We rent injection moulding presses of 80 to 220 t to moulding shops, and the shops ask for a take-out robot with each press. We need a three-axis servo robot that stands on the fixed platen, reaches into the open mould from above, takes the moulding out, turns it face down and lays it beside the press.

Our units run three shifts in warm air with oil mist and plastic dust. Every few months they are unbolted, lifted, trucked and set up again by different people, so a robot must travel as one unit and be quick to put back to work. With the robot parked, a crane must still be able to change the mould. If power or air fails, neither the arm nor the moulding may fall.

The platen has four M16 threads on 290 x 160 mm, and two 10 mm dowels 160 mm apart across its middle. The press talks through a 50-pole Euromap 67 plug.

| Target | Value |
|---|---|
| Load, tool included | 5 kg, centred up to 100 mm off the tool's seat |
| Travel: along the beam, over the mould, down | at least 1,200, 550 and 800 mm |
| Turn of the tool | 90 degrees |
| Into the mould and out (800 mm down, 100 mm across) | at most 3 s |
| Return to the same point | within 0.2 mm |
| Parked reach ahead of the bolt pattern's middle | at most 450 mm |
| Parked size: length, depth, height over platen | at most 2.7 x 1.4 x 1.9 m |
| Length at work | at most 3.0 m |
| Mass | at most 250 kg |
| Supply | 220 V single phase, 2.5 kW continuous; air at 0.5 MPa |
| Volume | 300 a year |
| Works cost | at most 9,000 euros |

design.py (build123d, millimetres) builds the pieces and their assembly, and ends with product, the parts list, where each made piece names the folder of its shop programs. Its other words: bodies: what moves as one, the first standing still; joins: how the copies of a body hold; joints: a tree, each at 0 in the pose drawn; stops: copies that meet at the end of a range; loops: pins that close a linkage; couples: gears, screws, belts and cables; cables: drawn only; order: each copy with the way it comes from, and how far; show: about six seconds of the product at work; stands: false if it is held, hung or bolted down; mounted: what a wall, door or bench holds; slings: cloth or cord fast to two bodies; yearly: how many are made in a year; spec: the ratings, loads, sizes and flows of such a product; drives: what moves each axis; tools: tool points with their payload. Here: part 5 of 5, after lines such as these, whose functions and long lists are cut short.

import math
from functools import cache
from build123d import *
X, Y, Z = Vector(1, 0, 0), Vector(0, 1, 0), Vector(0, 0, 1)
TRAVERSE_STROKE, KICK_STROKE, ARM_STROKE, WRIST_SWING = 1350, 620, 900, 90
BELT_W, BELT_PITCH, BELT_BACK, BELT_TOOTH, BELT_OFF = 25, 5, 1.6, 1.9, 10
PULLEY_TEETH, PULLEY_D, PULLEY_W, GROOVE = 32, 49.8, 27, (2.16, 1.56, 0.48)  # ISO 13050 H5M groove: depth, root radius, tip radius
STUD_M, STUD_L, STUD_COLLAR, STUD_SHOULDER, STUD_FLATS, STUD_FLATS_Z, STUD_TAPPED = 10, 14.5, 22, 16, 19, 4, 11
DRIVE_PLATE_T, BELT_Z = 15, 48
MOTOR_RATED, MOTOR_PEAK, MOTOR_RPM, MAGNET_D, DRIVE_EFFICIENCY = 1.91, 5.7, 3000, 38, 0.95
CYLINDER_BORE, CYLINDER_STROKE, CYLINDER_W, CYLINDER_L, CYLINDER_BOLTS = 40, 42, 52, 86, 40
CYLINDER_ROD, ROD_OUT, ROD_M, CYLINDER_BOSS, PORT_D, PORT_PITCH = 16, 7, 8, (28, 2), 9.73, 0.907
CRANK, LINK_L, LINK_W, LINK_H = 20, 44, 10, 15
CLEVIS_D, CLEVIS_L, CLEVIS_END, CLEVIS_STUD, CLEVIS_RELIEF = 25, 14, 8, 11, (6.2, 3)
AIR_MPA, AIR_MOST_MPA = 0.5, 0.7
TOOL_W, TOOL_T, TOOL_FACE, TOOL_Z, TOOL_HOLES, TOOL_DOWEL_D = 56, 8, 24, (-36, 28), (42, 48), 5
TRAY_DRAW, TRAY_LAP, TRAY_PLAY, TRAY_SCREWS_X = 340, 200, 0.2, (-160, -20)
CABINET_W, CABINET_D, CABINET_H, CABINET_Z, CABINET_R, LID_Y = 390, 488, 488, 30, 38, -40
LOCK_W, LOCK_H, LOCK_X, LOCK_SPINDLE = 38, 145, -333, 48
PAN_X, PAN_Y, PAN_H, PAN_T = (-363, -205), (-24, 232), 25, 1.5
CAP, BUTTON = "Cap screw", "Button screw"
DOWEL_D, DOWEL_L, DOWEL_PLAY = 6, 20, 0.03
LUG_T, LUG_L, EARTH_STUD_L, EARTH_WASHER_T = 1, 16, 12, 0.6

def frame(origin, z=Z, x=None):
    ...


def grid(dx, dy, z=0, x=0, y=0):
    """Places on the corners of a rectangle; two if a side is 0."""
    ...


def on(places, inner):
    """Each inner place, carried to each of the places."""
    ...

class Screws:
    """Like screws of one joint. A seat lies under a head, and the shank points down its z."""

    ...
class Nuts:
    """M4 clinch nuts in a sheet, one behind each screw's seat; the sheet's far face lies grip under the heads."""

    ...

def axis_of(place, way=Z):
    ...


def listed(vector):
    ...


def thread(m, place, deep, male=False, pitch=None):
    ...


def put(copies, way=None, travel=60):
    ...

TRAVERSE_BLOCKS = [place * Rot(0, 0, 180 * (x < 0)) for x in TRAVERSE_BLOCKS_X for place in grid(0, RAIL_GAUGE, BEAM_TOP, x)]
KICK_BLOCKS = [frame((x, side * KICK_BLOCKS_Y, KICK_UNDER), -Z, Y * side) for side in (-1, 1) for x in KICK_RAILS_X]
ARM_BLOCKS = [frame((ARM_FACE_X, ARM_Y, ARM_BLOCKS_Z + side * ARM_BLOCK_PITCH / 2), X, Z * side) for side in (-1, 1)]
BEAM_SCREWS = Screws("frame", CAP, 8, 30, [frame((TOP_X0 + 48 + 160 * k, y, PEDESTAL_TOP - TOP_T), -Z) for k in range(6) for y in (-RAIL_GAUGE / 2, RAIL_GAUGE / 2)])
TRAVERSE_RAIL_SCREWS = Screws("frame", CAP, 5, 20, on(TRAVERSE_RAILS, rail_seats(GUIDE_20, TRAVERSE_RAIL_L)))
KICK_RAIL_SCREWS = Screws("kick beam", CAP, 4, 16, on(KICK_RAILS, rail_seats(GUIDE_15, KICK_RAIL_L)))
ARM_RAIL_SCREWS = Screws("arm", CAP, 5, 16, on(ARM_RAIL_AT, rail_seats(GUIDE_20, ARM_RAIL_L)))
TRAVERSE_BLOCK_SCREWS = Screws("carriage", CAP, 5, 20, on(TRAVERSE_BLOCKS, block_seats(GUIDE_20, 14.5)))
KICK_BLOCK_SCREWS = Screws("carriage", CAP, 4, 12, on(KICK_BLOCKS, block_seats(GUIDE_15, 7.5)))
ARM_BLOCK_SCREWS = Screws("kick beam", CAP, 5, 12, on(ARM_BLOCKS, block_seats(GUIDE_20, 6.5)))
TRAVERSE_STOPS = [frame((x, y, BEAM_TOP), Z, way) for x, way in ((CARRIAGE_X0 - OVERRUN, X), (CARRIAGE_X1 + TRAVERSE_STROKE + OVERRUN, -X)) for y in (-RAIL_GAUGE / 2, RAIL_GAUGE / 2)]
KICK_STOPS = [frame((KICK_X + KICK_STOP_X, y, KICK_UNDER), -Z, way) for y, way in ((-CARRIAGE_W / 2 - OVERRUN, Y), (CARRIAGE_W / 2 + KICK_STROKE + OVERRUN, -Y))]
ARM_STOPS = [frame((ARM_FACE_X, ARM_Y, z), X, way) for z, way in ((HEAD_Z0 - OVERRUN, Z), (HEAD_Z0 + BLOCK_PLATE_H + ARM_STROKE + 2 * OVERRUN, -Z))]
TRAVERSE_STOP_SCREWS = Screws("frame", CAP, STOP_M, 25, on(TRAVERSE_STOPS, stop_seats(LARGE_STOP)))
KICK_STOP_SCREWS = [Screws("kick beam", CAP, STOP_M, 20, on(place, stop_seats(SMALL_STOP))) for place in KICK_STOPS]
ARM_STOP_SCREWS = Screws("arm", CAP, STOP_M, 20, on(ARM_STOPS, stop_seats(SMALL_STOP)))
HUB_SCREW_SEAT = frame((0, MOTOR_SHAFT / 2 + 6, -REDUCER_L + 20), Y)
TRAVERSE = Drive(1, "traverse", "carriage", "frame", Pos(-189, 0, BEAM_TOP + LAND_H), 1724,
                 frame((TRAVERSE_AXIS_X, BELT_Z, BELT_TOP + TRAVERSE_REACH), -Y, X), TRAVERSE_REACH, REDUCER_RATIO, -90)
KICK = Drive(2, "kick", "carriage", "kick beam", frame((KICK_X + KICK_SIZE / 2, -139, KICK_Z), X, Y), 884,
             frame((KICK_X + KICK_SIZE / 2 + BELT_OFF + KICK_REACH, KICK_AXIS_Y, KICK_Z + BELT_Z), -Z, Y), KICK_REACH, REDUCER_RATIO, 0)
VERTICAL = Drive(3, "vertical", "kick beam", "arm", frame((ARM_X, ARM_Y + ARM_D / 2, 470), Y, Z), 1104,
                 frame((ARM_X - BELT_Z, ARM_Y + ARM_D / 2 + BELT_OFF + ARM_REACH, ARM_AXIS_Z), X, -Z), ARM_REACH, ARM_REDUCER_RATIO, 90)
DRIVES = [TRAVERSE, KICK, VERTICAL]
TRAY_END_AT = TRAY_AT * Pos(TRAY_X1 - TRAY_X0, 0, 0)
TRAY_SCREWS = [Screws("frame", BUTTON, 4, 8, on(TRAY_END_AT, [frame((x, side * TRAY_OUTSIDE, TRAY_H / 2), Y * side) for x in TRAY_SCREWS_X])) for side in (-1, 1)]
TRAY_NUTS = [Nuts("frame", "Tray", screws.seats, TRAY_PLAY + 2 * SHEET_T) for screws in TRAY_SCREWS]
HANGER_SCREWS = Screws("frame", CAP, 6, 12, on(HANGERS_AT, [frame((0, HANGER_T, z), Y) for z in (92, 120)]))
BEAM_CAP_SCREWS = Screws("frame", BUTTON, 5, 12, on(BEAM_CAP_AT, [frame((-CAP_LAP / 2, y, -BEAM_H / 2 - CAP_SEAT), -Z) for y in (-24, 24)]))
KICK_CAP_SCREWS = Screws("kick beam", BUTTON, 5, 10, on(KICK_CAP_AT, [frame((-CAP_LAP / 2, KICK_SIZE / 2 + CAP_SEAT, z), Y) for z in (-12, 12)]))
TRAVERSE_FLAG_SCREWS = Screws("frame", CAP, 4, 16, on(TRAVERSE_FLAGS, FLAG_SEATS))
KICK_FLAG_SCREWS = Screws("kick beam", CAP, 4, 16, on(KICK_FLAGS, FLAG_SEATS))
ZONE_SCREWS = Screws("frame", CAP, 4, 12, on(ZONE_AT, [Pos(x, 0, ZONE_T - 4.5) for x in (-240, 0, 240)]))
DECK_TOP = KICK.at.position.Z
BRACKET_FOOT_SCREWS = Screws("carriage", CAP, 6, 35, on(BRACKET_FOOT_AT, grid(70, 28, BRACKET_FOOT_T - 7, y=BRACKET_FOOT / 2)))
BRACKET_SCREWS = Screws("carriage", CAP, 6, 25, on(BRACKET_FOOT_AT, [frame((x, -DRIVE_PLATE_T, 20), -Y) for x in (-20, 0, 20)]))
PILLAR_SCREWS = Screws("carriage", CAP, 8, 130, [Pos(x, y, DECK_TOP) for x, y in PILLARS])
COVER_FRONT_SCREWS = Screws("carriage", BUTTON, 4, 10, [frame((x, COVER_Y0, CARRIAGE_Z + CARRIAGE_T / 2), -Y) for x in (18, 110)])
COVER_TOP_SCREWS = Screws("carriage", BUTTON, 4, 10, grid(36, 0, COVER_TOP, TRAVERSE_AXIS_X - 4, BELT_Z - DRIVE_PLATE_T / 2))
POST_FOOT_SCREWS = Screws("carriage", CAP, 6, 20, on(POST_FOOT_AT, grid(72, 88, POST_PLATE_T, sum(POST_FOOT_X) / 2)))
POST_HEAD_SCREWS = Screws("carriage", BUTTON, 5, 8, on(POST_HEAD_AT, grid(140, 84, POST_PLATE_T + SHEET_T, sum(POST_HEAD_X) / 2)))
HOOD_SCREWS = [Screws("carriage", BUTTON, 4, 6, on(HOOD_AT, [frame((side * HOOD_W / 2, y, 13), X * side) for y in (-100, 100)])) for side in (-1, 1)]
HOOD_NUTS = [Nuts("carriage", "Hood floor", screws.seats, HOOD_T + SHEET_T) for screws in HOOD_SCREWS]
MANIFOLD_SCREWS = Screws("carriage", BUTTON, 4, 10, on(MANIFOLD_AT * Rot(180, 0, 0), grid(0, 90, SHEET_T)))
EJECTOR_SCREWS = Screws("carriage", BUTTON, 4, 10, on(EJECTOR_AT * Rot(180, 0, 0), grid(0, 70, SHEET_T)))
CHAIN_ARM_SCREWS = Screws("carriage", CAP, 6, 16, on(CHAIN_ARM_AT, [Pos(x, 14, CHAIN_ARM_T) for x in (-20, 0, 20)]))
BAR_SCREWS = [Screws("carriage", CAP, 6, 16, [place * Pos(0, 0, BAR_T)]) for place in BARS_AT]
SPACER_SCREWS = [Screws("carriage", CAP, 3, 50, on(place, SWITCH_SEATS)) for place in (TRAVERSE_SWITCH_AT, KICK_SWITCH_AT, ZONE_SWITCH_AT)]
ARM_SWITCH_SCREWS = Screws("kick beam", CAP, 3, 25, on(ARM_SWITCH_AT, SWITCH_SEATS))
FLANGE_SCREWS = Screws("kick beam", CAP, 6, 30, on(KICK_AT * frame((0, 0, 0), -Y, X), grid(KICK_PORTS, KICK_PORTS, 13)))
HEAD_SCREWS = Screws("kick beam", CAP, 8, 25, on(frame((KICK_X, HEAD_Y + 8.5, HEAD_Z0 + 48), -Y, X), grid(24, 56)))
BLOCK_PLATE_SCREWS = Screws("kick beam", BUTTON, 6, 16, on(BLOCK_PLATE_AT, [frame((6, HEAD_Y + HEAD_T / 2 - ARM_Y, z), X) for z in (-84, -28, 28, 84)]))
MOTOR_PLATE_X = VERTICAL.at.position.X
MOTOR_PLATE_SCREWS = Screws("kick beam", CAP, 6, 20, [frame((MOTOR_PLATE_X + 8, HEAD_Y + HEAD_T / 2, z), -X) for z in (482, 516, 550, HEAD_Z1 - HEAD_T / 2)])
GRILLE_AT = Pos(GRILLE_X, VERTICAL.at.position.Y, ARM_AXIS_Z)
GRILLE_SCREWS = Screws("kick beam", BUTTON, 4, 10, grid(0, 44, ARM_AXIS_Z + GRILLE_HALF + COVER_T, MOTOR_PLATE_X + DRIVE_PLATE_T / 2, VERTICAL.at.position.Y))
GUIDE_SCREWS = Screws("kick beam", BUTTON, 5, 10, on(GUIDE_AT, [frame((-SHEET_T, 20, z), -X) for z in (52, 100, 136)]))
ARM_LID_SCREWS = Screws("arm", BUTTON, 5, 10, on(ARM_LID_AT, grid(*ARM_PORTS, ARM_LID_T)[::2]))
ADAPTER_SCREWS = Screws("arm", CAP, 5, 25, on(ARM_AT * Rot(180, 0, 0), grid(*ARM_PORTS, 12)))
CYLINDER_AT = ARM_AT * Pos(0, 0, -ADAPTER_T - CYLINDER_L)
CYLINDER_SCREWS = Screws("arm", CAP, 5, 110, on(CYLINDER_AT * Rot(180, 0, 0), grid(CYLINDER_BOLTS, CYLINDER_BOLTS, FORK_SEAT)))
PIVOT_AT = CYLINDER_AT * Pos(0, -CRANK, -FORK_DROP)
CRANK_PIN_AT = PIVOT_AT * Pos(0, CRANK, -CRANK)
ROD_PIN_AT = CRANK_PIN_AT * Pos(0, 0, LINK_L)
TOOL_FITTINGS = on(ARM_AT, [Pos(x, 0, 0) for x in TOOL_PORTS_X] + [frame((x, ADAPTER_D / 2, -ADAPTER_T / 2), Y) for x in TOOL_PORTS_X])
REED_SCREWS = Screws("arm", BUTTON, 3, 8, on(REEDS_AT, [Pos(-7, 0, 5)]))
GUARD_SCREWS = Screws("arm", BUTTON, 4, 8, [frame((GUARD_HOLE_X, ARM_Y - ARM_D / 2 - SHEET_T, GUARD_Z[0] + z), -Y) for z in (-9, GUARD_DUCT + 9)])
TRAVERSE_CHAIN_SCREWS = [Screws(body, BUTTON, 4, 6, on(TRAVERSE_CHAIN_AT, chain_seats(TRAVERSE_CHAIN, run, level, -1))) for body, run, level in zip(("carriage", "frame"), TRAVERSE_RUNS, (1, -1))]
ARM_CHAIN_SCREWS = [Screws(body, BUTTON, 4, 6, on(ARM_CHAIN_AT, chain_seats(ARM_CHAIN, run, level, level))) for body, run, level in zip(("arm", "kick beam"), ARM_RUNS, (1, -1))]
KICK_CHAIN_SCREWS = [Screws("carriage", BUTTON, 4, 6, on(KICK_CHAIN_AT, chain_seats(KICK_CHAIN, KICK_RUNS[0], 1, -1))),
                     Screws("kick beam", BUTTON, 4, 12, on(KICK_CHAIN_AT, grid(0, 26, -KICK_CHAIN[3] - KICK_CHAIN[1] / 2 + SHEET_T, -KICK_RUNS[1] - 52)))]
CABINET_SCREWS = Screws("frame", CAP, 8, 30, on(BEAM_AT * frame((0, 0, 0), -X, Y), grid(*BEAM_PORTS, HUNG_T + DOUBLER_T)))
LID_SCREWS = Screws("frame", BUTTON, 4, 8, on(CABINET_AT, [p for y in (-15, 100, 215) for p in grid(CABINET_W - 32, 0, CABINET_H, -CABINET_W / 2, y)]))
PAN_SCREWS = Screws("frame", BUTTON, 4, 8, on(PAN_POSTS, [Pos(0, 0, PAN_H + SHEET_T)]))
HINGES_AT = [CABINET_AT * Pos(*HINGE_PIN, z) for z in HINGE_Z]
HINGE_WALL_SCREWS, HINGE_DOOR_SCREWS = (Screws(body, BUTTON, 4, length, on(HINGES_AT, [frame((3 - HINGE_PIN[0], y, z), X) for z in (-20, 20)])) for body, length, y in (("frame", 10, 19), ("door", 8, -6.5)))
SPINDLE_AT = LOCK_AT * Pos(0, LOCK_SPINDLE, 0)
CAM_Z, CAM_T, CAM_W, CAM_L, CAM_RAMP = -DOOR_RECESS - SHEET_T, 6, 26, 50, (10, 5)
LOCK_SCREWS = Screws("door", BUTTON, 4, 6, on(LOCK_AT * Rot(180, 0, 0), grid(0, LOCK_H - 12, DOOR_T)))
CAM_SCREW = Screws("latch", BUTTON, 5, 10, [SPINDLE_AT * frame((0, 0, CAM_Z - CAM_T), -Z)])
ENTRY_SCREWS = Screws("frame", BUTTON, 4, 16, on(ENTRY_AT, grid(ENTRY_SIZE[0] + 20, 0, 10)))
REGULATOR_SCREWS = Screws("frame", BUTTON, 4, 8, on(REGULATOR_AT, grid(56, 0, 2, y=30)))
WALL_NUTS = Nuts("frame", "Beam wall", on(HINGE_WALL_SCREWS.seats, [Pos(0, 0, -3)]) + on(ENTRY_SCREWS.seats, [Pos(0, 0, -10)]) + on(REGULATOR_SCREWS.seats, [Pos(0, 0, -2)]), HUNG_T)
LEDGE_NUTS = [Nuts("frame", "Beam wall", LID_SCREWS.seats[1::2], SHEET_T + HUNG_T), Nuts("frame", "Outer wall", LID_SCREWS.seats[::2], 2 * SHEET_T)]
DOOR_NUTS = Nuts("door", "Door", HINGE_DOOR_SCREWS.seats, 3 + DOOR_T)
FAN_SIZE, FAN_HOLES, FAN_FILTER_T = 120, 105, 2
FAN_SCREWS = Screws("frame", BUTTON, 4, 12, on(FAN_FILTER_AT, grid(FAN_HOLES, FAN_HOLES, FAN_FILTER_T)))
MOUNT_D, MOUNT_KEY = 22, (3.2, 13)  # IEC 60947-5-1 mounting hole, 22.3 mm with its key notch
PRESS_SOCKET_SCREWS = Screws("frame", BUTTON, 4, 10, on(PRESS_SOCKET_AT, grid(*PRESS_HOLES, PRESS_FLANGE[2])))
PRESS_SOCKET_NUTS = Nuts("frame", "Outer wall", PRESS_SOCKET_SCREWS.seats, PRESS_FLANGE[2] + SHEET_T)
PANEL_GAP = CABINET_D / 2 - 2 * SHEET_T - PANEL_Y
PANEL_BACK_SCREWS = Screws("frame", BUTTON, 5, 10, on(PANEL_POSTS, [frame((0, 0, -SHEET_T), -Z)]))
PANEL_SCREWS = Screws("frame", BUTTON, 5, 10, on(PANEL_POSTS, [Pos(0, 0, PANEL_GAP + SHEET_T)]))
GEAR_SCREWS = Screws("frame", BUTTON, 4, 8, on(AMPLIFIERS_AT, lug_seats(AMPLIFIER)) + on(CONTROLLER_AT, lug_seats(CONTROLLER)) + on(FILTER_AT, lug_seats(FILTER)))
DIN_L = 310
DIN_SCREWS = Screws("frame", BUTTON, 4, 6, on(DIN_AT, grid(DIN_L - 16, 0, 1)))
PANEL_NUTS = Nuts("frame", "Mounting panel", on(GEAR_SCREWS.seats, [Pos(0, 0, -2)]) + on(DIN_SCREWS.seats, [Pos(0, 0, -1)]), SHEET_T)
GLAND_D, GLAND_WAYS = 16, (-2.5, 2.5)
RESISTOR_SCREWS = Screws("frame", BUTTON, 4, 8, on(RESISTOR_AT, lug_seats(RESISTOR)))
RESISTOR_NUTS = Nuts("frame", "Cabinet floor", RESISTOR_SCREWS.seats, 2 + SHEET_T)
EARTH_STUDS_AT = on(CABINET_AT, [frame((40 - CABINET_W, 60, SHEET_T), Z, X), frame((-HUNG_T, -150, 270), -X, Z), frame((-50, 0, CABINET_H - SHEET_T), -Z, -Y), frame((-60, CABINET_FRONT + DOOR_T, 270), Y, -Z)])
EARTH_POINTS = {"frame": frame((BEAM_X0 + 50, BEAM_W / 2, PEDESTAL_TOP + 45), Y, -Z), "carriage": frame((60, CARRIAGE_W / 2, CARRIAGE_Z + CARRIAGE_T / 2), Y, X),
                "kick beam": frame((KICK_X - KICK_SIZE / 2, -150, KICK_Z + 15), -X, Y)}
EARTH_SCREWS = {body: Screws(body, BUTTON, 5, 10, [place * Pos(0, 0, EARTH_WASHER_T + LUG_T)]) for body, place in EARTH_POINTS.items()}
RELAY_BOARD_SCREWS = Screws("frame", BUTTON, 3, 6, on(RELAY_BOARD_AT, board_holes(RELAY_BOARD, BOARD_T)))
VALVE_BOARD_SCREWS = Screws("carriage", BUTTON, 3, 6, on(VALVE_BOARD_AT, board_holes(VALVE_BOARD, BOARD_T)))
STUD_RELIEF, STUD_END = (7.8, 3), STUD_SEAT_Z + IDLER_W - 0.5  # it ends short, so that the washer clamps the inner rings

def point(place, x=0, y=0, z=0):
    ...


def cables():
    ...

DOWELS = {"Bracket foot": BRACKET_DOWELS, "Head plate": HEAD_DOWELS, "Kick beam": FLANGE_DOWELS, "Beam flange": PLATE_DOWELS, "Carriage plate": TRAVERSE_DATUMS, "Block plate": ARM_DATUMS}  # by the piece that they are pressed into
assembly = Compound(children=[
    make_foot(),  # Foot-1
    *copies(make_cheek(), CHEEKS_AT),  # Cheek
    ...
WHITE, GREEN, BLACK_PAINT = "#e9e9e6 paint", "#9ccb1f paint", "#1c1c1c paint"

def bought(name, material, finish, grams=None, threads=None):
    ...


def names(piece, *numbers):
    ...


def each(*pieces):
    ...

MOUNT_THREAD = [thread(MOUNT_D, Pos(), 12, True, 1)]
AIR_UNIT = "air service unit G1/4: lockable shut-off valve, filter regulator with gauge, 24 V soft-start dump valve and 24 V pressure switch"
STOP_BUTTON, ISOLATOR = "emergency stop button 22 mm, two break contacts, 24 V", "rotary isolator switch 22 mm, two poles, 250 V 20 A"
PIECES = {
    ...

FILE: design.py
    "Vacuum ejector": bought("vacuum ejector, 1.2 mm nozzle, with filter, check valve, throttled blow-off inlet, silencer and 24 V digital switch", "PA6", "black plastic", 260, [thread(4, p * Rot(180, 0, 0), 10) for p in grid(0, 70)]),
    **{piece: bought(AIR_UNIT, "aluminium", "grey paint", grams) for piece, grams in (("Filter regulator", 380), ("Shut-off valve", 110), ("Dump valve", 260), ("Pressure switch", 50))},
    "Hinge wall leaf": bought("cabinet hinge 60 x 42", "zinc", BLACK_PAINT),
    "Hinge door leaf": bought("cabinet hinge 60 x 42", "zinc", BLACK_PAINT),
    "Lock housing": bought("cabinet handle lock 38 x 145, quarter turn", "zinc", BLACK_PAINT, 160, [thread(4, p * Rot(180, 0, 0), 5) for p in grid(0, LOCK_H - 12)]),
    "Lock handle": bought("cabinet handle lock 38 x 145, quarter turn", "zinc", BLACK_PAINT, 110, [thread(5, frame((0, 0, CAM_Z - CAM_T + 0.2), -Z), CAM_T + 7.8)]),
    "Lock cam": bought(f"ramped lock tongue {CAM_L} mm, 8 mm square", "steel", "zinc steel"),
    "Grommet": bought("membrane grommet for a 24 mm hole", "TPE", "#a8a8a6 plastic"),
    "Cable entry": bought("split cable entry frame with strain relief grommets for eleven made-up cables", "PA6", "black plastic", 40),
    "Fan": bought("fan 120 x 25, 24 V 3 W", "PBT-GF30", "black plastic", 160, [thread(4, p * Rot(180, 0, 0), 12) for p in grid(FAN_HOLES, FAN_HOLES)]),
    "Fan filter": bought("fan filter 120 with louvred guard and G3 mat", "ABS", "black plastic", 45),
    "Filter mat": bought("filter mat G3, 25 thick, cut to 250 x 150", "foam", "white plastic"),
    "Pan standoff": {"bought": f"STANDOFF M4x{PAN_H}"},
    "Stop button": bought(STOP_BUTTON, "PA6", "red plastic", 50, MOUNT_THREAD),
    "Contact block": bought(STOP_BUTTON, "PA6", "dark grey plastic", 30),
    "Isolator": bought(ISOLATOR, "PA6", "red plastic", 40, MOUNT_THREAD),
    "Isolator body": bought(ISOLATOR, "PA6", "dark grey plastic", 110),
    "Press socket": bought("Euromap 67 socket, 50 poles, 24 V, in a size 32 A panel housing", "aluminium", "grey paint", 230),
    "Cable gland": bought("cable gland M16 with an insert for two 4 mm leads", "PA6", "grey plastic", threads=[thread(GLAND_D, Pos(), 8, True, 1.5)]),
    "Gland nut": bought("lock nut M16 x 1.5", "PA6", "grey plastic", threads=[thread(GLAND_D, Pos(0, 0, 5), 5, pitch=1.5)]),
    "Mains socket": bought("mains inlet socket, three poles with earth, 250 V 16 A", "PA6", "black plastic", 40, MOUNT_THREAD),
    "Signal socket": bought("keyed circular socket for the pendant, 19 poles, 24 V", "zinc", "chrome", 45, MOUNT_THREAD),
    "Lock nut": bought("lock nut M22 x 1", "brass", "chrome", threads=[thread(MOUNT_D, Pos(0, 0, 5), 5, pitch=1)]),
    "Earth stud": bought("weld stud M5 x 12", "steel", "copper", threads=[thread(5, Pos(0, 0, EARTH_STUD_L), EARTH_STUD_L - 1, True)]),
    "Earth lug": bought("ring terminal M5 for 2.5 mm2", "copper", "zinc steel"),
    "Earth washer": bought("serrated lock washer DIN 6798 A, 5.3", "spring steel", "zinc steel"),
    "Earth nut": {"bought": "ISO7040 M5"},
    "Panel spacer": bought("hexagon spacer M5 x 18, tapped through", "steel", "zinc steel", threads=[thread(5, Pos(0, 0, PANEL_GAP), PANEL_GAP)]),
    "Standoff": {"bought": "STANDOFF M3x8"},
    "Servo amplifier": bought("servo amplifier 220 V 600 W, 3.5 A rated, 11 A peak, with two-channel safe torque off, dynamic brake, brake output and DC link terminals", "PC-ABS V0", "dark grey plastic", 900),
    "Controller": bought("three-axis motion controller 24 V 15 W", "PC-ABS V0", "grey plastic", 700),
    "Braking resistor": bought("braking resistor 50 ohm 200 W with thermal switch, in a guard", "steel", "zinc steel", 750),
    "Mains filter": bought("mains filter 250 V 16 A", "steel", "zinc steel", 260),
    "Top hat rail": bought(f"top-hat rail EN 60715, 35 x 7.5, {DIN_L} long", "steel", "zinc steel"),
    "Breaker": bought("circuit breaker, two poles, 250 V C16", "PA6 V0", "white plastic", 220),
    "Contactor": bought("contactor 250 V 18 A, 24 V coil, with mirror contact", "PA6 V0", "dark grey plastic", 480),
    "Safety relay": bought("configurable safety relay 24 V, PL e, six two-channel inputs, instant and delayed outputs, feedback loop", "PA6 V0", "yellow plastic", 320),
    "Power supply": bought("power supply 220 V to 24 V 4 A", "PC-ABS V0", "blue plastic", 420),
    "Terminal block": bought("two-tier terminal blocks for 24 V, switched 24 V, 0 V and the signal cable", "PA6 V0", "grey plastic", 110),
    "Earth terminals": bought("earth terminal blocks for eight wires, with feet that bond the rail", "PA6 V0", "green plastic", 90),
    **{group.piece: {"bought": f"{'ISO4762' if group.piece.startswith(CAP) else 'ISO7380'} M{group.m}x{group.length}"} for group in Screws.every},
}

# Made pieces that screw into each other
PIECES["Idler stud"]["threads"] = [thread(STUD_M, Pos(0, 0, -STUD_RELIEF[1]), STUD_L - STUD_RELIEF[1], True)]
PIECES["Rod clevis"]["threads"] = [thread(ROD_M, Pos(0, 0, CLEVIS_L + CLEVIS_STUD), CLEVIS_STUD - CLEVIS_RELIEF[1], True)]
for plate, servo in zip(("Drive bracket", "Kick deck", "Motor plate"), DRIVES):
    PIECES[plate]["threads"] = servo.stud_threads()


class Unit:
    """The copies of one servo axis by name, with its bodies, joints, couples and steps of assembly."""

    def __init__(self, drive, plate):
        n, axis, braked = drive.number, drive.name.capitalize(), drive is VERTICAL
        self.drive, self.plate, self.belt, self.bight, self.pulley, self.disc = drive, plate, f"{axis} belt-1", f"{axis} bight-1", f"Pulley-{n}", f"Pulley disc-{n}"
        self.motor, self.rotor = each("Brake motor", "Brake motor rotor") if braked else (f"Servo motor-{n}", f"Servo rotor-{n}")
        self.housing, self.input, self.output = (f"Arm reducer{part}-1" if braked else f"Reducer{part}-{n}" for part in ("", " input", " output"))
        self.pair, self.block = (2 * n - 1, 2 * n), ("Tension block-1", "Black tension block-1", "Tension block-2")[n - 1]
        self.idler_bodies = {k: f"{drive.name} idler {k - 2 * n + 2}" for k in self.pair}

    def bodies(self):
        drive, rings = self.drive, [r for k in self.pair for r in (2 * k - 1, 2 * k)]
        return {drive.carrier: [self.plate, self.motor, self.housing, self.bight, *names("Idler stud", *self.pair), *names("Idler washer", *self.pair), *names("Bearing sleeve", *self.pair), *names("Bearing inner ring", *rings)],
                drive.track: [self.belt, *names("Clamp base", *self.pair), *names("Clamp cap", *self.pair), self.block],
                f"{drive.name} pulley": [self.output, self.pulley, self.disc],
                f"{drive.name} rotor": [self.rotor, self.input, f"Hub screw-{drive.number}"],
                **{body: [f"Idler-{k}", *names("Bearing outer ring", 2 * k - 1, 2 * k)] for k, body in self.idler_bodies.items()}}

    def joints(self):
        drive = self.drive
        places = {f"{drive.name} pulley": drive.pulley, f"{drive.name} rotor": drive.motor, **dict(zip(self.idler_bodies.values(), on(drive.idlers, [Pos(0, 0, BELT_Z)])))}
        return [{"name": body, "type": "hinge", "on": drive.carrier, "moves": body, "at": listed(place.position), "axis": listed(axis_of(drive.at))} for body, place in places.items()]

    def couples(self):
        """The motor turns the pulley, which winds itself along the open belt; the list runs the other way, from the slide through the idlers"""
        name, first = self.drive.name, self.pair[0]
        return [*[{"follows": body, "drive": name, "between": [f"Idler-{k}", self.belt], "friction": True} for k, body in self.idler_bodies.items()],
                {"follows": f"{name} pulley", "drive": self.idler_bodies[first], "between": [self.pulley, f"Idler-{first}"], "belt": self.bight, "crossed": True},
                {"follows": f"{name} rotor", "drive": f"{name} pulley", "ratio": self.drive.ratio, "between": [self.input, self.output], "unit": True}]

    def joins(self):
        return [[f"Bearing outer ring-{r}", f"Idler-{k}", "press"] for k in self.pair for r in (2 * k - 1, 2 * k)]

    def rating(self):
        turn = PULLEY_TEETH * BELT_PITCH
        force = 2 * math.pi * 1000 / turn * self.drive.ratio * DRIVE_EFFICIENCY
        return {"joint": self.drive.name, "by": [self.motor, self.rotor], "rated": round(MOTOR_RATED * force), "peak": round(MOTOR_PEAK * force),
                "speed": round(MOTOR_RPM / 60 * turn / self.drive.ratio), "brake": self.drive is VERTICAL}

    def idler_steps(self):
        up = axis_of(self.drive.at)
        steps = [put(self.plate), put(names("Idler stud", *self.pair), up, 30)]
        for k, body in self.idler_bodies.items():
            low, high = ([f"Bearing inner ring-{r}", f"Bearing outer ring-{r}"] for r in (2 * k - 1, 2 * k))
            steps += aside(body, [put(f"Idler-{k}"), put(low, -up, 20), put(f"Bearing sleeve-{k}", up, 30), put(high, up, 20)], up, 40)
        return steps + [put(names("Idler washer", *self.pair), up, 20), self.drive.idler_screws.step()]

    def motor_steps(self):
        drive, up = self.drive, axis_of(self.drive.at)
        return [put([self.housing, self.input, self.output], -up, 80), drive.reducer_screws.step(), put([self.motor, self.rotor], -up), drive.motor_screws.step(),
                put(f"Hub screw-{drive.number}", axis_of(drive.reducer * HUB_SCREW_SEAT), 40), put(self.pulley, up), put(self.disc, up), drive.pulley_screw.step()]

    def belt_steps(self):
        """The belt is laid along its track and shut in the fixed clamp."""
        drive, up = self.drive, axis_of(self.drive.run)
        return [put(names("Clamp base", *self.pair), up), drive.base_screws.step(), put(self.belt, up), put(f"Clamp cap-{self.pair[0]}", up), drive.cap_screws[0].step()]

    def tension_steps(self):
        """It is threaded round the wheels, shut in the other clamp and jacked tight; then that base's screws are locked."""
        drive, up = self.drive, axis_of(self.drive.run)
        return [laid_in(self.bight), put(f"Clamp cap-{self.pair[1]}", up), drive.cap_screws[1].step(), put(self.block, up), drive.tensioner_screws.step(), drive.jack.step()]


def aside(name, steps, way, travel):
    return [{"group": name, "steps": steps}, put(f"@{name}", way, travel)]


def laid_in(*copies):
    return {"put": list(copies), "in_place": "threaded"}


def led_in(copies, *path):
    return {"put": copies, "path": [list(p) for p in path]}


def earth_stud_steps(n):
    up = axis_of(EARTH_STUDS_AT[n - 1])
    return [put(f"Earth {part}-{n}", up, 20) for part in ("stud", "washer", "lug", "nut")]


def earth_screw_steps(body):
    return [*[put(copy, axis_of(EARTH_POINTS[body]), 20) for copy in EARTH_LUGS[body]], EARTH_SCREWS[body].step()]


def dowels_in(*pieces):
    return [f"Dowel-{2 * list(DOWELS).index(piece) + k}" for piece in pieces for k in (1, 2)]


def dowel_step(piece):
    return put(dowels_in(piece), axis_of(DOWELS[piece][0]), DOWEL_L)


def stop_steps(size, numbers, places, screws):
    steps = []
    for n, place in zip(numbers, places):
        steps += aside(f"{size} stop {n}", [put(f"{size} stop-{n}"), put(f"{size} buffer-{n}", axis_of(place, X), 15)], axis_of(place), 70)
    return steps + [screws.step()]


UNITS = TRAVERSE_UNIT, KICK_UNIT, VERTICAL_UNIT = [Unit(drive, plate) for drive, plate in zip(DRIVES, each("Drive bracket", "Kick deck", "Motor plate"))]
EARTH_LUGS = {body: [f"Earth washer-{n}", f"Earth lug-{n}"] for n, body in enumerate(EARTH_POINTS, len(EARTH_STUDS_AT) + 1)}
CLIPPED = each("Breaker", "Contactor", "Safety relay", "Power supply", "Terminal block", "Earth terminals")

BODIES = {
    "frame": each("Foot", "Traverse chain"),
    "carriage": [*each("Carriage plate", "Bracket foot", "Carriage cover", "Post foot", "Post", "Post head", "Hood floor", "Hood", "Window", "Valve manifold", "Vacuum ejector", "Valve board"),
                 *each("Chain arm", "Chain shoe", "Traverse chain end", "Kick chain end", "Top sensing switch"), *names("Inductive switch", 1, 3), *EARTH_LUGS["carriage"],
                 *names("Traverse block", 1, 2, 3, 4), *names("Kick block", 1, 2, 3, 4), *names("Grease extension", 1, 2), *names("Grease nipple", 1, 2, 3, 4), *names("Small grease nipple", 1, 2, 3, 4),
                 *names("Pillar", 1, 2, 3, 4), *names("Switch spacer", 1, 2, 3), *names("Transport bar", 1, 2), *dowels_in("Bracket foot", "Carriage plate"), *names("Standoff", 5, 6, 7, 8)],
    "kick beam": [*each("Kick beam", "Kick cap", "Glide strip", "Kick chain", "Beam flange", "Head plate", "Block plate", "Grille cover", "Chain guide", "Arm chain end", "Limit switch", "Limit nut"),
                  *names("Flag", 3, 4), "Inductive switch-2", *EARTH_LUGS["kick beam"], *dowels_in("Kick beam", "Beam flange", "Head plate", "Block plate"),
                  *names("Kick rail", 1, 2), *names("Arm block", 1, 2), *names("Grease nipple", 5, 6), *names("Small stop", 1, 2), *names("Small buffer", 1, 2)],
    "arm": [*each("Arm", "Arm lid", "Arm rail", "Arm chain", "Chain bracket", "Bracket liner", "Wrist adapter", "Tool socket", "Air cylinder", "Wrist fork", "Guide bush", "Upright stop", "Flat stop"),
            *[copy for piece in ("Bush", "Stop nut", "Bracket gusset", "Push fitting", "Vacuum fitting", "Throttle", "Reed switch") for copy in names(piece, 1, 2)], *names("Small stop", 3, 4), *names("Small buffer", 3, 4)],
    "flap": each("Tool flap", "Pivot pin", "Crank pin"),
    "link": ["Wrist link-1", *names("Link bush", 1, 2)],
    "piston": each("Piston rod", "Rod clevis", "Rod pin"),
    "tray extension": each("Tray extension"),
    "door": [*each("Door", "Lock housing"), *names("Hinge door leaf", 1, 2), *[f"Earth {part}-4" for part in ("stud", "washer", "lug", "nut")]],
    "latch": each("Lock handle", "Lock cam"),
}
for body, members in [item for unit in UNITS for item in unit.bodies().items()] + [(group.body, group.copies) for group in Screws.every + Nuts.every]:
    BODIES.setdefault(body, []).extend(members)

# The robot is put together as drawn, at home. Rails and blocks are pushed against their shoulders and pins as they are screwed down.
# All screws but those of the earth points, the transport bars and the tray's extension get medium thread locker. A belt's strand and its bight are one length
ORDER = [
    put("Foot-1"), put(names("Web", 1, 2), Z), put("Cheek-1", -Y), put("Nose rib-1", Y), put("Cheek-2", Y), put("Top plate-1", Z),
    put("Traverse beam-1", Z), led_in(BEAM_SCREWS.copies[::2], (0, 0, -35), (0, -150, 0)), led_in(BEAM_SCREWS.copies[1::2], (0, 0, -35), (0, 150, 0)),
    put(names("Traverse rail", 1, 2), Z), TRAVERSE_RAIL_SCREWS.step(), put(names("Traverse block", 3, 4), -X, 330), put(names("Traverse block", 1, 2), -X, 160),
    put(names("Grease extension", 1, 2), -X, 15), put(names("Grease nipple", 1, 2), -X, 15), put(names("Grease nipple", 3, 4), X, 15),
    put(names("Flag", 1, 2), Z), TRAVERSE_FLAG_SCREWS.step(), put("Zone strip-1", Y), ZONE_SCREWS.step(), *TRAVERSE_UNIT.belt_steps(),
    *aside("carriage", [
        put("Carriage plate-1"), dowel_step("Carriage plate"), put(names("Kick block", 1, 2, 3, 4), Z), KICK_BLOCK_SCREWS.step(),
        put(names("Small grease nipple", 1, 2), -Y, 15), put(names("Small grease nipple", 3, 4), Y, 15), put("Switch spacer-3", -Z), put("Inductive switch-3", -Z), SPACER_SCREWS[2].step()], Z, 60),
    TRAVERSE_BLOCK_SCREWS.step(), *stop_steps("Large", (1, 2, 3, 4), TRAVERSE_STOPS, TRAVERSE_STOP_SCREWS), put("Beam cap-1", X), BEAM_CAP_SCREWS.step(),
    put("Switch spacer-1", X), put("Inductive switch-1", X), SPACER_SCREWS[0].step(), *earth_screw_steps("frame"), *earth_screw_steps("carriage"),
    put("Transport bar-1", -X), put("Transport bar-2", Y), *[screws.step() for screws in BAR_SCREWS],
    *aside("chain arm", [put("Chain arm-1"), put("Chain shoe-1", -Z)], Z, 60), CHAIN_ARM_SCREWS.step(),
    *aside("traverse drive", [*TRAVERSE_UNIT.idler_steps(), *aside("bracket foot", [put("Bracket foot-1"), dowel_step("Bracket foot")], Y, 30), BRACKET_SCREWS.step()], Z, 80), BRACKET_FOOT_SCREWS.step(),
    *TRAVERSE_UNIT.motor_steps(), *TRAVERSE_UNIT.tension_steps(),
    *aside("tray", [put("Tray-1"), *[nuts.step() for nuts in TRAY_NUTS], put(names("Tray hanger", 1, 2), -Y, 130), put("Tray extension-1", -Z), *[screws.step() for screws in TRAY_SCREWS]], Y, 60),
    put("Tray hanger-3", -Z), HANGER_SCREWS.step(), laid_in("Traverse chain-1", "Traverse chain end-1"), *[screws.step() for screws in TRAVERSE_CHAIN_SCREWS],
    *aside("kick beam", [
        put("Kick beam-1"), put(names("Kick rail", 1, 2), -Z), KICK_RAIL_SCREWS.step(), put(names("Flag", 3, 4), -X), KICK_FLAG_SCREWS.step(), *KICK_UNIT.belt_steps(),
        put("Glide strip-1", Z), *earth_screw_steps("kick beam"), *stop_steps("Small", (1,), KICK_STOPS[:1], KICK_STOP_SCREWS[0]), dowel_step("Kick beam"),
        *aside("flange", [put("Beam flange-1"), dowel_step("Beam flange")], -Y, 60), FLANGE_SCREWS.step(),
        *aside("head plate", [put("Head plate-1"), dowel_step("Head plate")], -Y, 60), HEAD_SCREWS.step(),
        put("Inductive switch-2", -Z), ARM_SWITCH_SCREWS.step()], -Y, 1050),
    *stop_steps("Small", (2,), KICK_STOPS[1:], KICK_STOP_SCREWS[1]), put("Kick cap-1", Y), KICK_CAP_SCREWS.step(), put("Switch spacer-2", Z, 20), put("Top sensing switch-1", -X, 30), SPACER_SCREWS[1].step(),
    put(names("Pillar", 1, 2, 3, 4), Z), *aside("kick drive", KICK_UNIT.idler_steps() + KICK_UNIT.motor_steps(), Z, 100), PILLAR_SCREWS.step(), *KICK_UNIT.tension_steps(),
    *aside("block plate", [put("Block plate-1"), dowel_step("Block plate")], X, 30), BLOCK_PLATE_SCREWS.step(),
    *aside("vertical drive", VERTICAL_UNIT.idler_steps() + VERTICAL_UNIT.motor_steps(), -X, 80), MOTOR_PLATE_SCREWS.step(), put("Chain guide-1", -X), GUIDE_SCREWS.step(),
    *aside("arm", [
        put("Arm-1"), put("Arm rail-1", X), ARM_RAIL_SCREWS.step(), put("Arm block-2", -Z, 230), put("Arm block-1", -Z, 110), put("Grease nipple-5", -Z, 15), put("Grease nipple-6", Z, 15),
        *stop_steps("Small", (3, 4), ARM_STOPS, ARM_STOP_SCREWS), *VERTICAL_UNIT.belt_steps(), put("Arm lid-1", Z), ARM_LID_SCREWS.step(),
        *aside("adapter", [put("Wrist adapter-1"), put(each("Push fitting", "Vacuum fitting"), Z, 20), put(["Push fitting-2", "Vacuum fitting-2"], Y, 20), put("Tool socket-1", -Z, 20)], -Z, 40), ADAPTER_SCREWS.step(),
        *aside("wrist", [
            put(each("Air cylinder", "Piston rod")), put(names("Throttle", 1, 2), Y, 20), put(names("Reed switch", 1, 2), Y, 20), REED_SCREWS.step(),
            *aside("crosshead", [put("Rod clevis-1"), *aside("link", [put("Wrist link-1"), put(names("Link bush", 1, 2), X, 15)], -Z, 30), put("Rod pin-1", X, 30)], -Z, 20),
            *aside("fork", [
                put("Wrist fork-1"), put("Guide bush-1", Z), put("Bush-1", -X, 15), put("Bush-2", X, 15), put("Flat stop-1", -Y, 30), put(names("Stop nut", 1, 2), -Y, 15), put("Upright stop-1", -Y, 20)], -Z, 130)], -Z, 40),
        CYLINDER_SCREWS.step(), put("Tool flap-1", -Z, 70), put("Pivot pin-1", X, 60), put("Crank pin-1", X, 60),
        *aside("chain bracket", [put("Chain bracket-1"), put("Bracket liner-1", Z, 60), put("Bracket gusset-1", -Z, 30), put("Bracket gusset-2", Z, 30)], -Y, 40), GUARD_SCREWS.step()], -Y, 100),
    ARM_BLOCK_SCREWS.step(), *VERTICAL_UNIT.tension_steps(), put("Grille cover-1", Z, 110), GRILLE_SCREWS.step(), put("Limit switch-1", Y, 30), put("Limit nut-1", Y, 30),
    laid_in("Arm chain-1", "Arm chain end-1"), *[screws.step() for screws in ARM_CHAIN_SCREWS],
    *aside("post", [put("Post foot-1"), put("Post-1", Z), put("Post head-1", Z)], Z, 60), POST_FOOT_SCREWS.step(),
    *aside("hood floor", [
        put("Hood floor-1"), *[nuts.step() for nuts in HOOD_NUTS], put(names("Standoff", 5, 6, 7, 8), -Z, 15), put(each("Valve manifold", "Vacuum ejector"), Z), MANIFOLD_SCREWS.step(), EJECTOR_SCREWS.step(),
        put("Valve board-1", Z), VALVE_BOARD_SCREWS.step()], Z, 60), POST_HEAD_SCREWS.step(),
    laid_in("Kick chain-1", "Kick chain end-1"), *[screws.step() for screws in KICK_CHAIN_SCREWS],
    *aside("hood", [put("Hood-1"), put("Window-1", Y, 20)], Z, 130), *[screws.step() for screws in HOOD_SCREWS],
    led_in(each("Carriage cover"), (0, -1, 0), (130, 0, 0)), COVER_FRONT_SCREWS.step(), COVER_TOP_SCREWS.step(),
    *aside("cabinet", [
        put("Beam wall-1"), WALL_NUTS.step(), LEDGE_NUTS[0].step(), put("Doubler-1", -X), put("Earth stud-2", -X, 20), put("Cabinet floor-1", -X), RESISTOR_NUTS.step(), put("Cabinet roof-1", -X), put("Lid sill-1", -X),
        put("Door frame-1", -X), *aside("outer wall", [put("Outer wall-1"), LEDGE_NUTS[1].step(), PRESS_SOCKET_NUTS.step()], -X, 60), put("Door sill-1", -Y),
        # The welded cabinet is coated before its lugs and their nylon-insert nuts go on
        *[led_in([f"Earth {part}-2"], (-120, 0, 0), (0, -300, 0)) for part in ("washer", "lug", "nut")],
        *earth_stud_steps(1), put("Door gasket-1", -Y), put(names("Grommet", 1, 2, 3), X, 15), put("Cable entry-1", X), ENTRY_SCREWS.step(),
        put(each("Filter regulator", "Shut-off valve", "Dump valve", "Pressure switch"), X), REGULATOR_SCREWS.step(),
        led_in(each("Fan"), (60, 0, 0), (0, 0, 60), (0, -300, 0)), put("Fan filter-1", -X), FAN_SCREWS.step(),
        put(each("Stop button", "Isolator", "Mains socket", "Signal socket", "Press socket"), -X), put(names("Lock nut", 1, 2, 3, 4), X, 40), put(each("Contact block", "Isolator body"), X, 30), PRESS_SOCKET_SCREWS.step(),
        put(each("Braking resistor", "Cable gland"), Y), RESISTOR_SCREWS.step(), put("Gland nut-1", -Y, 20),
        put(names("Panel spacer", 1, 2, 3, 4), -Y), PANEL_BACK_SCREWS.step()], -X, 60), led_in(CABINET_SCREWS.copies, (-60, 0, 0), (0, -400, 0)),
    # The loaded panel is lowered in through the top, behind the wall's switches
    {"group": "panel", "steps": [
        put("Mounting panel-1"), PANEL_NUTS.step(), put(names("Standoff", 1, 2, 3, 4), Y, 15), put("Top hat rail-1", -Y), DIN_SCREWS.step(),
        put([*names("Servo amplifier", 1, 2, 3), *each("Controller", "Mains filter")], -Y), GEAR_SCREWS.step(), put("Relay board-1", -Y), RELAY_BOARD_SCREWS.step(), put(CLIPPED, -Y)]},
    led_in(["@panel"], (0, -20, 0), (0, 0, CABINET_H)), led_in(PANEL_SCREWS.copies, (0, -30, 0), (0, 0, CABINET_H)),
    *aside("door", [
        put("Door-1"), DOOR_NUTS.step(), *earth_stud_steps(4), put(each("Lock housing", "Lock handle"), -Y, 40), LOCK_SCREWS.step(),
        put([*names("Hinge wall leaf", 1), *names("Hinge door leaf", 1)], X), put([*names("Hinge wall leaf", 2), *names("Hinge door leaf", 2)], X), HINGE_DOOR_SCREWS.step()], -Y, 60),
    HINGE_WALL_SCREWS.step(),
    *[led_in(copy, (0, 20, 0), (80, 0, 0), (0, 220, 0), (0, 0, 260)) for copy in (each("Lock cam"), CAM_SCREW.copies)],
    *aside("lid", [
        put("Cabinet lid-1"), *earth_stud_steps(3), *aside("drip pan", [put("Drip pan-1"), put(names("Pan standoff", 1, 2), -Z, 30), put("Filter mat-1", Z, 30)], -Z, 30), PAN_SCREWS.step()], Z, 60),
    LID_SCREWS.step(),
]


def slide(name, carrier, body, at, axis, low, high, **more):
    return {"name": name, "type": "slide", "on": carrier, "moves": body, "at": listed(at.position), "axis": listed(axis), "range": [low, high], **more}


def hinge(name, carrier, body, at, axis, **more):
    return {"name": name, "type": "hinge", "on": carrier, "moves": body, "at": listed(at.position), "axis": listed(axis), **more}


def wrist_torque(pressure):
    return round(pressure * math.pi / 4 * (CYLINDER_BORE ** 2 - CYLINDER_ROD ** 2) * CRANK / 1000, 1)


def move(seconds, **joints):
    return {"move": joints, "seconds": seconds}


product = {
    "name": "Three-axis servo take-out robot for injection moulding",
    "yearly": 300,
    "pieces": PIECES,
    "bodies": BODIES,
    "joins": [
        # MIG fillet welds on the pedestal, TIG on the sheet metal
        *[[a, b, "weld"] for a in names("Cheek", 1, 2) for b in ("Foot-1", "Top plate-1", "Web-1", "Web-2", "Nose rib-1")],
        *[[a, b, "weld"] for a in each("Beam wall", "Outer wall") for b in each("Cabinet floor", "Cabinet roof", "Door frame")],
        *[[a, "Tray-1", "weld"] for a in names("Tray hanger", 1, 2)], *[[a, "Post-1", "weld"] for a in each("Post foot", "Post head")],
        *[[a, "Chain bracket-1", "weld"] for a in ("Bracket liner-1", *names("Bracket gusset", 1, 2))],
        ["Doubler-1", "Beam wall-1", "weld"], ["Door sill-1", "Door frame-1", "weld"], ["Lid sill-1", "Cabinet roof-1", "weld"], ["Chain shoe-1", "Chain arm-1", "weld"],
        *[[f"Earth stud-{n}", sheet, "weld"] for n, sheet in enumerate(each("Cabinet floor", "Beam wall", "Cabinet lid", "Door"), 1)],
        ["Window-1", "Hood-1", "glue"], ["Door gasket-1", "Door sill-1", "glue"], ["Glide strip-1", "Kick beam-1", "glue"],
        *[[grommet, "Beam wall-1", "snap"] for grommet in names("Grommet", 1, 2, 3)],
        *[[unit, "Top hat rail-1", "snap"] for unit in CLIPPED],
        # Nuts and standoffs are clinched into their sheets; bushes, pins and bearings are pressed in with retaining compound
        *[[copy, nuts.sheet, "press"] for nuts in Nuts.every for copy in nuts.copies],
        *[[f"Standoff-{n}", "Mounting panel-1" if n < 5 else "Hood floor-1", "press"] for n in range(1, 9)],
        *[[post, "Drip pan-1", "press"] for post in names("Pan standoff", 1, 2)],
        *[[bush, "Wrist fork-1", "press"] for bush in ("Guide bush-1", *names("Bush", 1, 2))], *[[bush, "Wrist link-1", "press"] for bush in names("Link bush", 1, 2)],
        *[[copy, f"{piece}-1", "press"] for piece in DOWELS for copy in dowels_in(piece)],
        ["Pivot pin-1", "Tool flap-1", "press"], ["Crank pin-1", "Tool flap-1", "press"], ["Rod pin-1", "Rod clevis-1", "press"],
        *[join for unit in UNITS for join in unit.joins()],
    ],

    "joints": [
        slide("traverse", "frame", "carriage", TRAVERSE_BLOCKS[0], X, 0, TRAVERSE_STROKE, after={"tray": TRAY_DRAW}),
        slide("kick", "carriage", "kick beam", KICK_BLOCKS[0], -Y, 0, KICK_STROKE),
        slide("vertical", "kick beam", "arm", ARM_BLOCKS[0], -Z, 0, ARM_STROKE),
        hinge("wrist", "arm", "flap", PIVOT_AT, X, range=[0, WRIST_SWING]),
        hinge("link", "flap", "link", CRANK_PIN_AT, X),
        slide("piston", "arm", "piston", CYLINDER_AT, Z, 0, 2 * CRANK),
        *[joint for unit in UNITS for joint in unit.joints()],
        slide("tray", "frame", "tray extension", TRAY_END_AT, X, 0, TRAY_DRAW, holds_by=[TRAY_SCREWS[0].copies[0], "Tray extension-1"]),
        # The hinges have no stop: past this range the door comes near the wrist
        hinge("door", "frame", "door", HINGES_AT[0], Z, range=[0, 100], after={"latch": 90}, holds_by="hand"),
        hinge("latch", "door", "latch", SPINDLE_AT, -Y, range=[0, 90], holds_by=["Lock cam-1", "Door frame-1"]),
    ],
    # The stop screws set the tool face, 1 degree either way, and the piston holds it against them with stroke to spare
    "stops": [{"joint": "wrist", "at": at, "between": ["Tool flap-1", stop]} for at, stop in zip((0, WRIST_SWING), each("Upright stop", "Flat stop"))],
    "loops": [{"between": ["link", "piston"], "at": listed(ROD_PIN_AT.position), "axis": listed(X)}],
    "couples": [couple for unit in UNITS for couple in unit.couples()],
    "slings": [["Traverse chain-1", "frame", "carriage"], ["Kick chain-1", "kick beam", "carriage"], ["Arm chain-1", "arm", "kick beam"]],
    # Forces and speeds are both those of the motors' rated 3000 rpm. Arm and payload weigh 151 N: 53% of the vertical drive's rated force,
    # and half of what its brake holds through the reducer. The traverse's 60 kg are 15 times the inertia of its rotor and reducer hub.
    # The wrist's torques are the piston's pull, its weaker way, at the usual and the highest pressure, with the crank at the end of its swing.
    # Its push, 12.6 N m, holds the tool upright to 2 g with the payload's centre 100 off the tool face, which is the most allowed.
    "drives": [*[unit.rating() for unit in UNITS], {"joint": "wrist", "by": each("Air cylinder", "Piston rod"), "rated": wrist_torque(AIR_MPA), "peak": wrist_torque(AIR_MOST_MPA), "speed": 200}],
    "tools": [{"on": "Tool flap-1", "at": listed(point(PIVOT_AT, 0, -TOOL_FACE, sum(TOOL_Z) / 2)), "payload_kg": 5}],
    # 220 V single phase, 16 A: mains socket, isolator, breaker, filter; on to the 24 V supply, and through the contactor to the three amplifiers.
    # Each amplifier (3.5 A, 11 A peak) feeds its motor by a 7 mm cable of 0.75 mm2 cores, one of them earth, and reads its encoder by a 6 mm cable.
    #   Traverse and kick cables run through the traverse chain; the vertical ones go on up the post and through the kick chain.
    #   All are made-up leads: the chains and the entry open for them, and every hole on their way passes a plug.
    #   The encoders count turns on a battery at the amplifier, so no axis is homed; the end switches hold an axis to creep speed, and check the count.
    #   The vertical amplifier's brake output (24 V, 0.4 A, from the safety relay's delayed output) has two cores of the power cable.
    #   The three DC links are joined and share the braking resistor, which takes about 50 W over a cycle.
    # 24 V, 4 A, from the supply's terminals: controller, safety relay, relay board, fan; and by the 7 mm signal cable, the valve board.
    # Safety relay. In, each on two channels and by its own cable: the cabinet's stop button, the pendant's, the press's emergency stop, the press's gate;
    #   and the resistor's thermal switch, and the contactor's mirror contact, which bars a restart if the contactor has welded.
    #   Any of them at once takes the switched 24 V from the valve coils and the dump valve, and has the controller brake all axes (under 0.2 s);
    #   0.3 s later it takes both safe-torque-off channels from each amplifier, drops the contactor and lets the brake close (stop category 1).
    #   Without power or enable, an amplifier brakes its motor by shorting it. Two more contacts give the robot's stop buttons to the press.
    #   Belts and slides run open: the robot works inside the press's fence, whose gate is one of these inputs.
    # Valve board: outputs to the wrist, vacuum, blow-off and grip valves (0.1 A a coil, on the switched 24 V); inputs from the traverse end, drop zone, kick end,
    #   arm up and arm down switches, the vacuum switch, and, by one lead, the tool's socket and the wrist's two reed switches.
    # Relay board and press socket (Euromap 67): five dry contacts to the press and six inputs from it. "Mould area free" runs through a force-guided
    #   relay of the controller's, in series with two in parallel that the arm up and drop zone switches work directly; all three are read back.
    #   With the robot switched off, the press runs on its bridging plug. The pendant, which is not drawn, plugs into the signal socket.
    # Earth: inlet, floor, wall, lid, door, beam, carriage and kick beam each have a wire of their own to the earth terminals, whose rail bonds the panel.
    # Air at 0.5 MPa: shut-off valve, regulator, dump valve with pressure switch, traverse chain, post, manifold; wrist, grip and vacuum tubes go on through
    #   the kick and arm chains. Under 0.4 MPa the controller stops the cycle. With air or coils off, the wrist's valve shuts and it stays where it is.
    #   The ejector's check valve then keeps the part on the cups; to let it go, the blow-off valve feeds air in on the cups' side of that valve.
    "cables": cables(),
    "order": ORDER,
    "show": [
        move(0.4, tray=TRAY_DRAW),  # once, by hand
        move(0.6, kick=420), move(0.7, vertical=620), move(0.4, kick=560), move(0.4, kick=420), move(0.7, vertical=0),
        move(1.0, traverse=900, wrist=WRIST_SWING), move(0.6, vertical=600), move(0.6, vertical=0), move(1.1, traverse=0, kick=0, wrist=0),
    ],
    "spec": {"grams": 220000, "volts": 220, "watts": 2500,
             "flows": [{"of": "air", "bar": 10 * AIR_MPA, "in": listed(point(a, z=12)), "out": listed(point(b, z=12)), "bore": 2} for a, b in zip(TOOL_FITTINGS, TOOL_FITTINGS[2:])]},
    "stands": False,
    "mounted": ["Foot-1"],
}
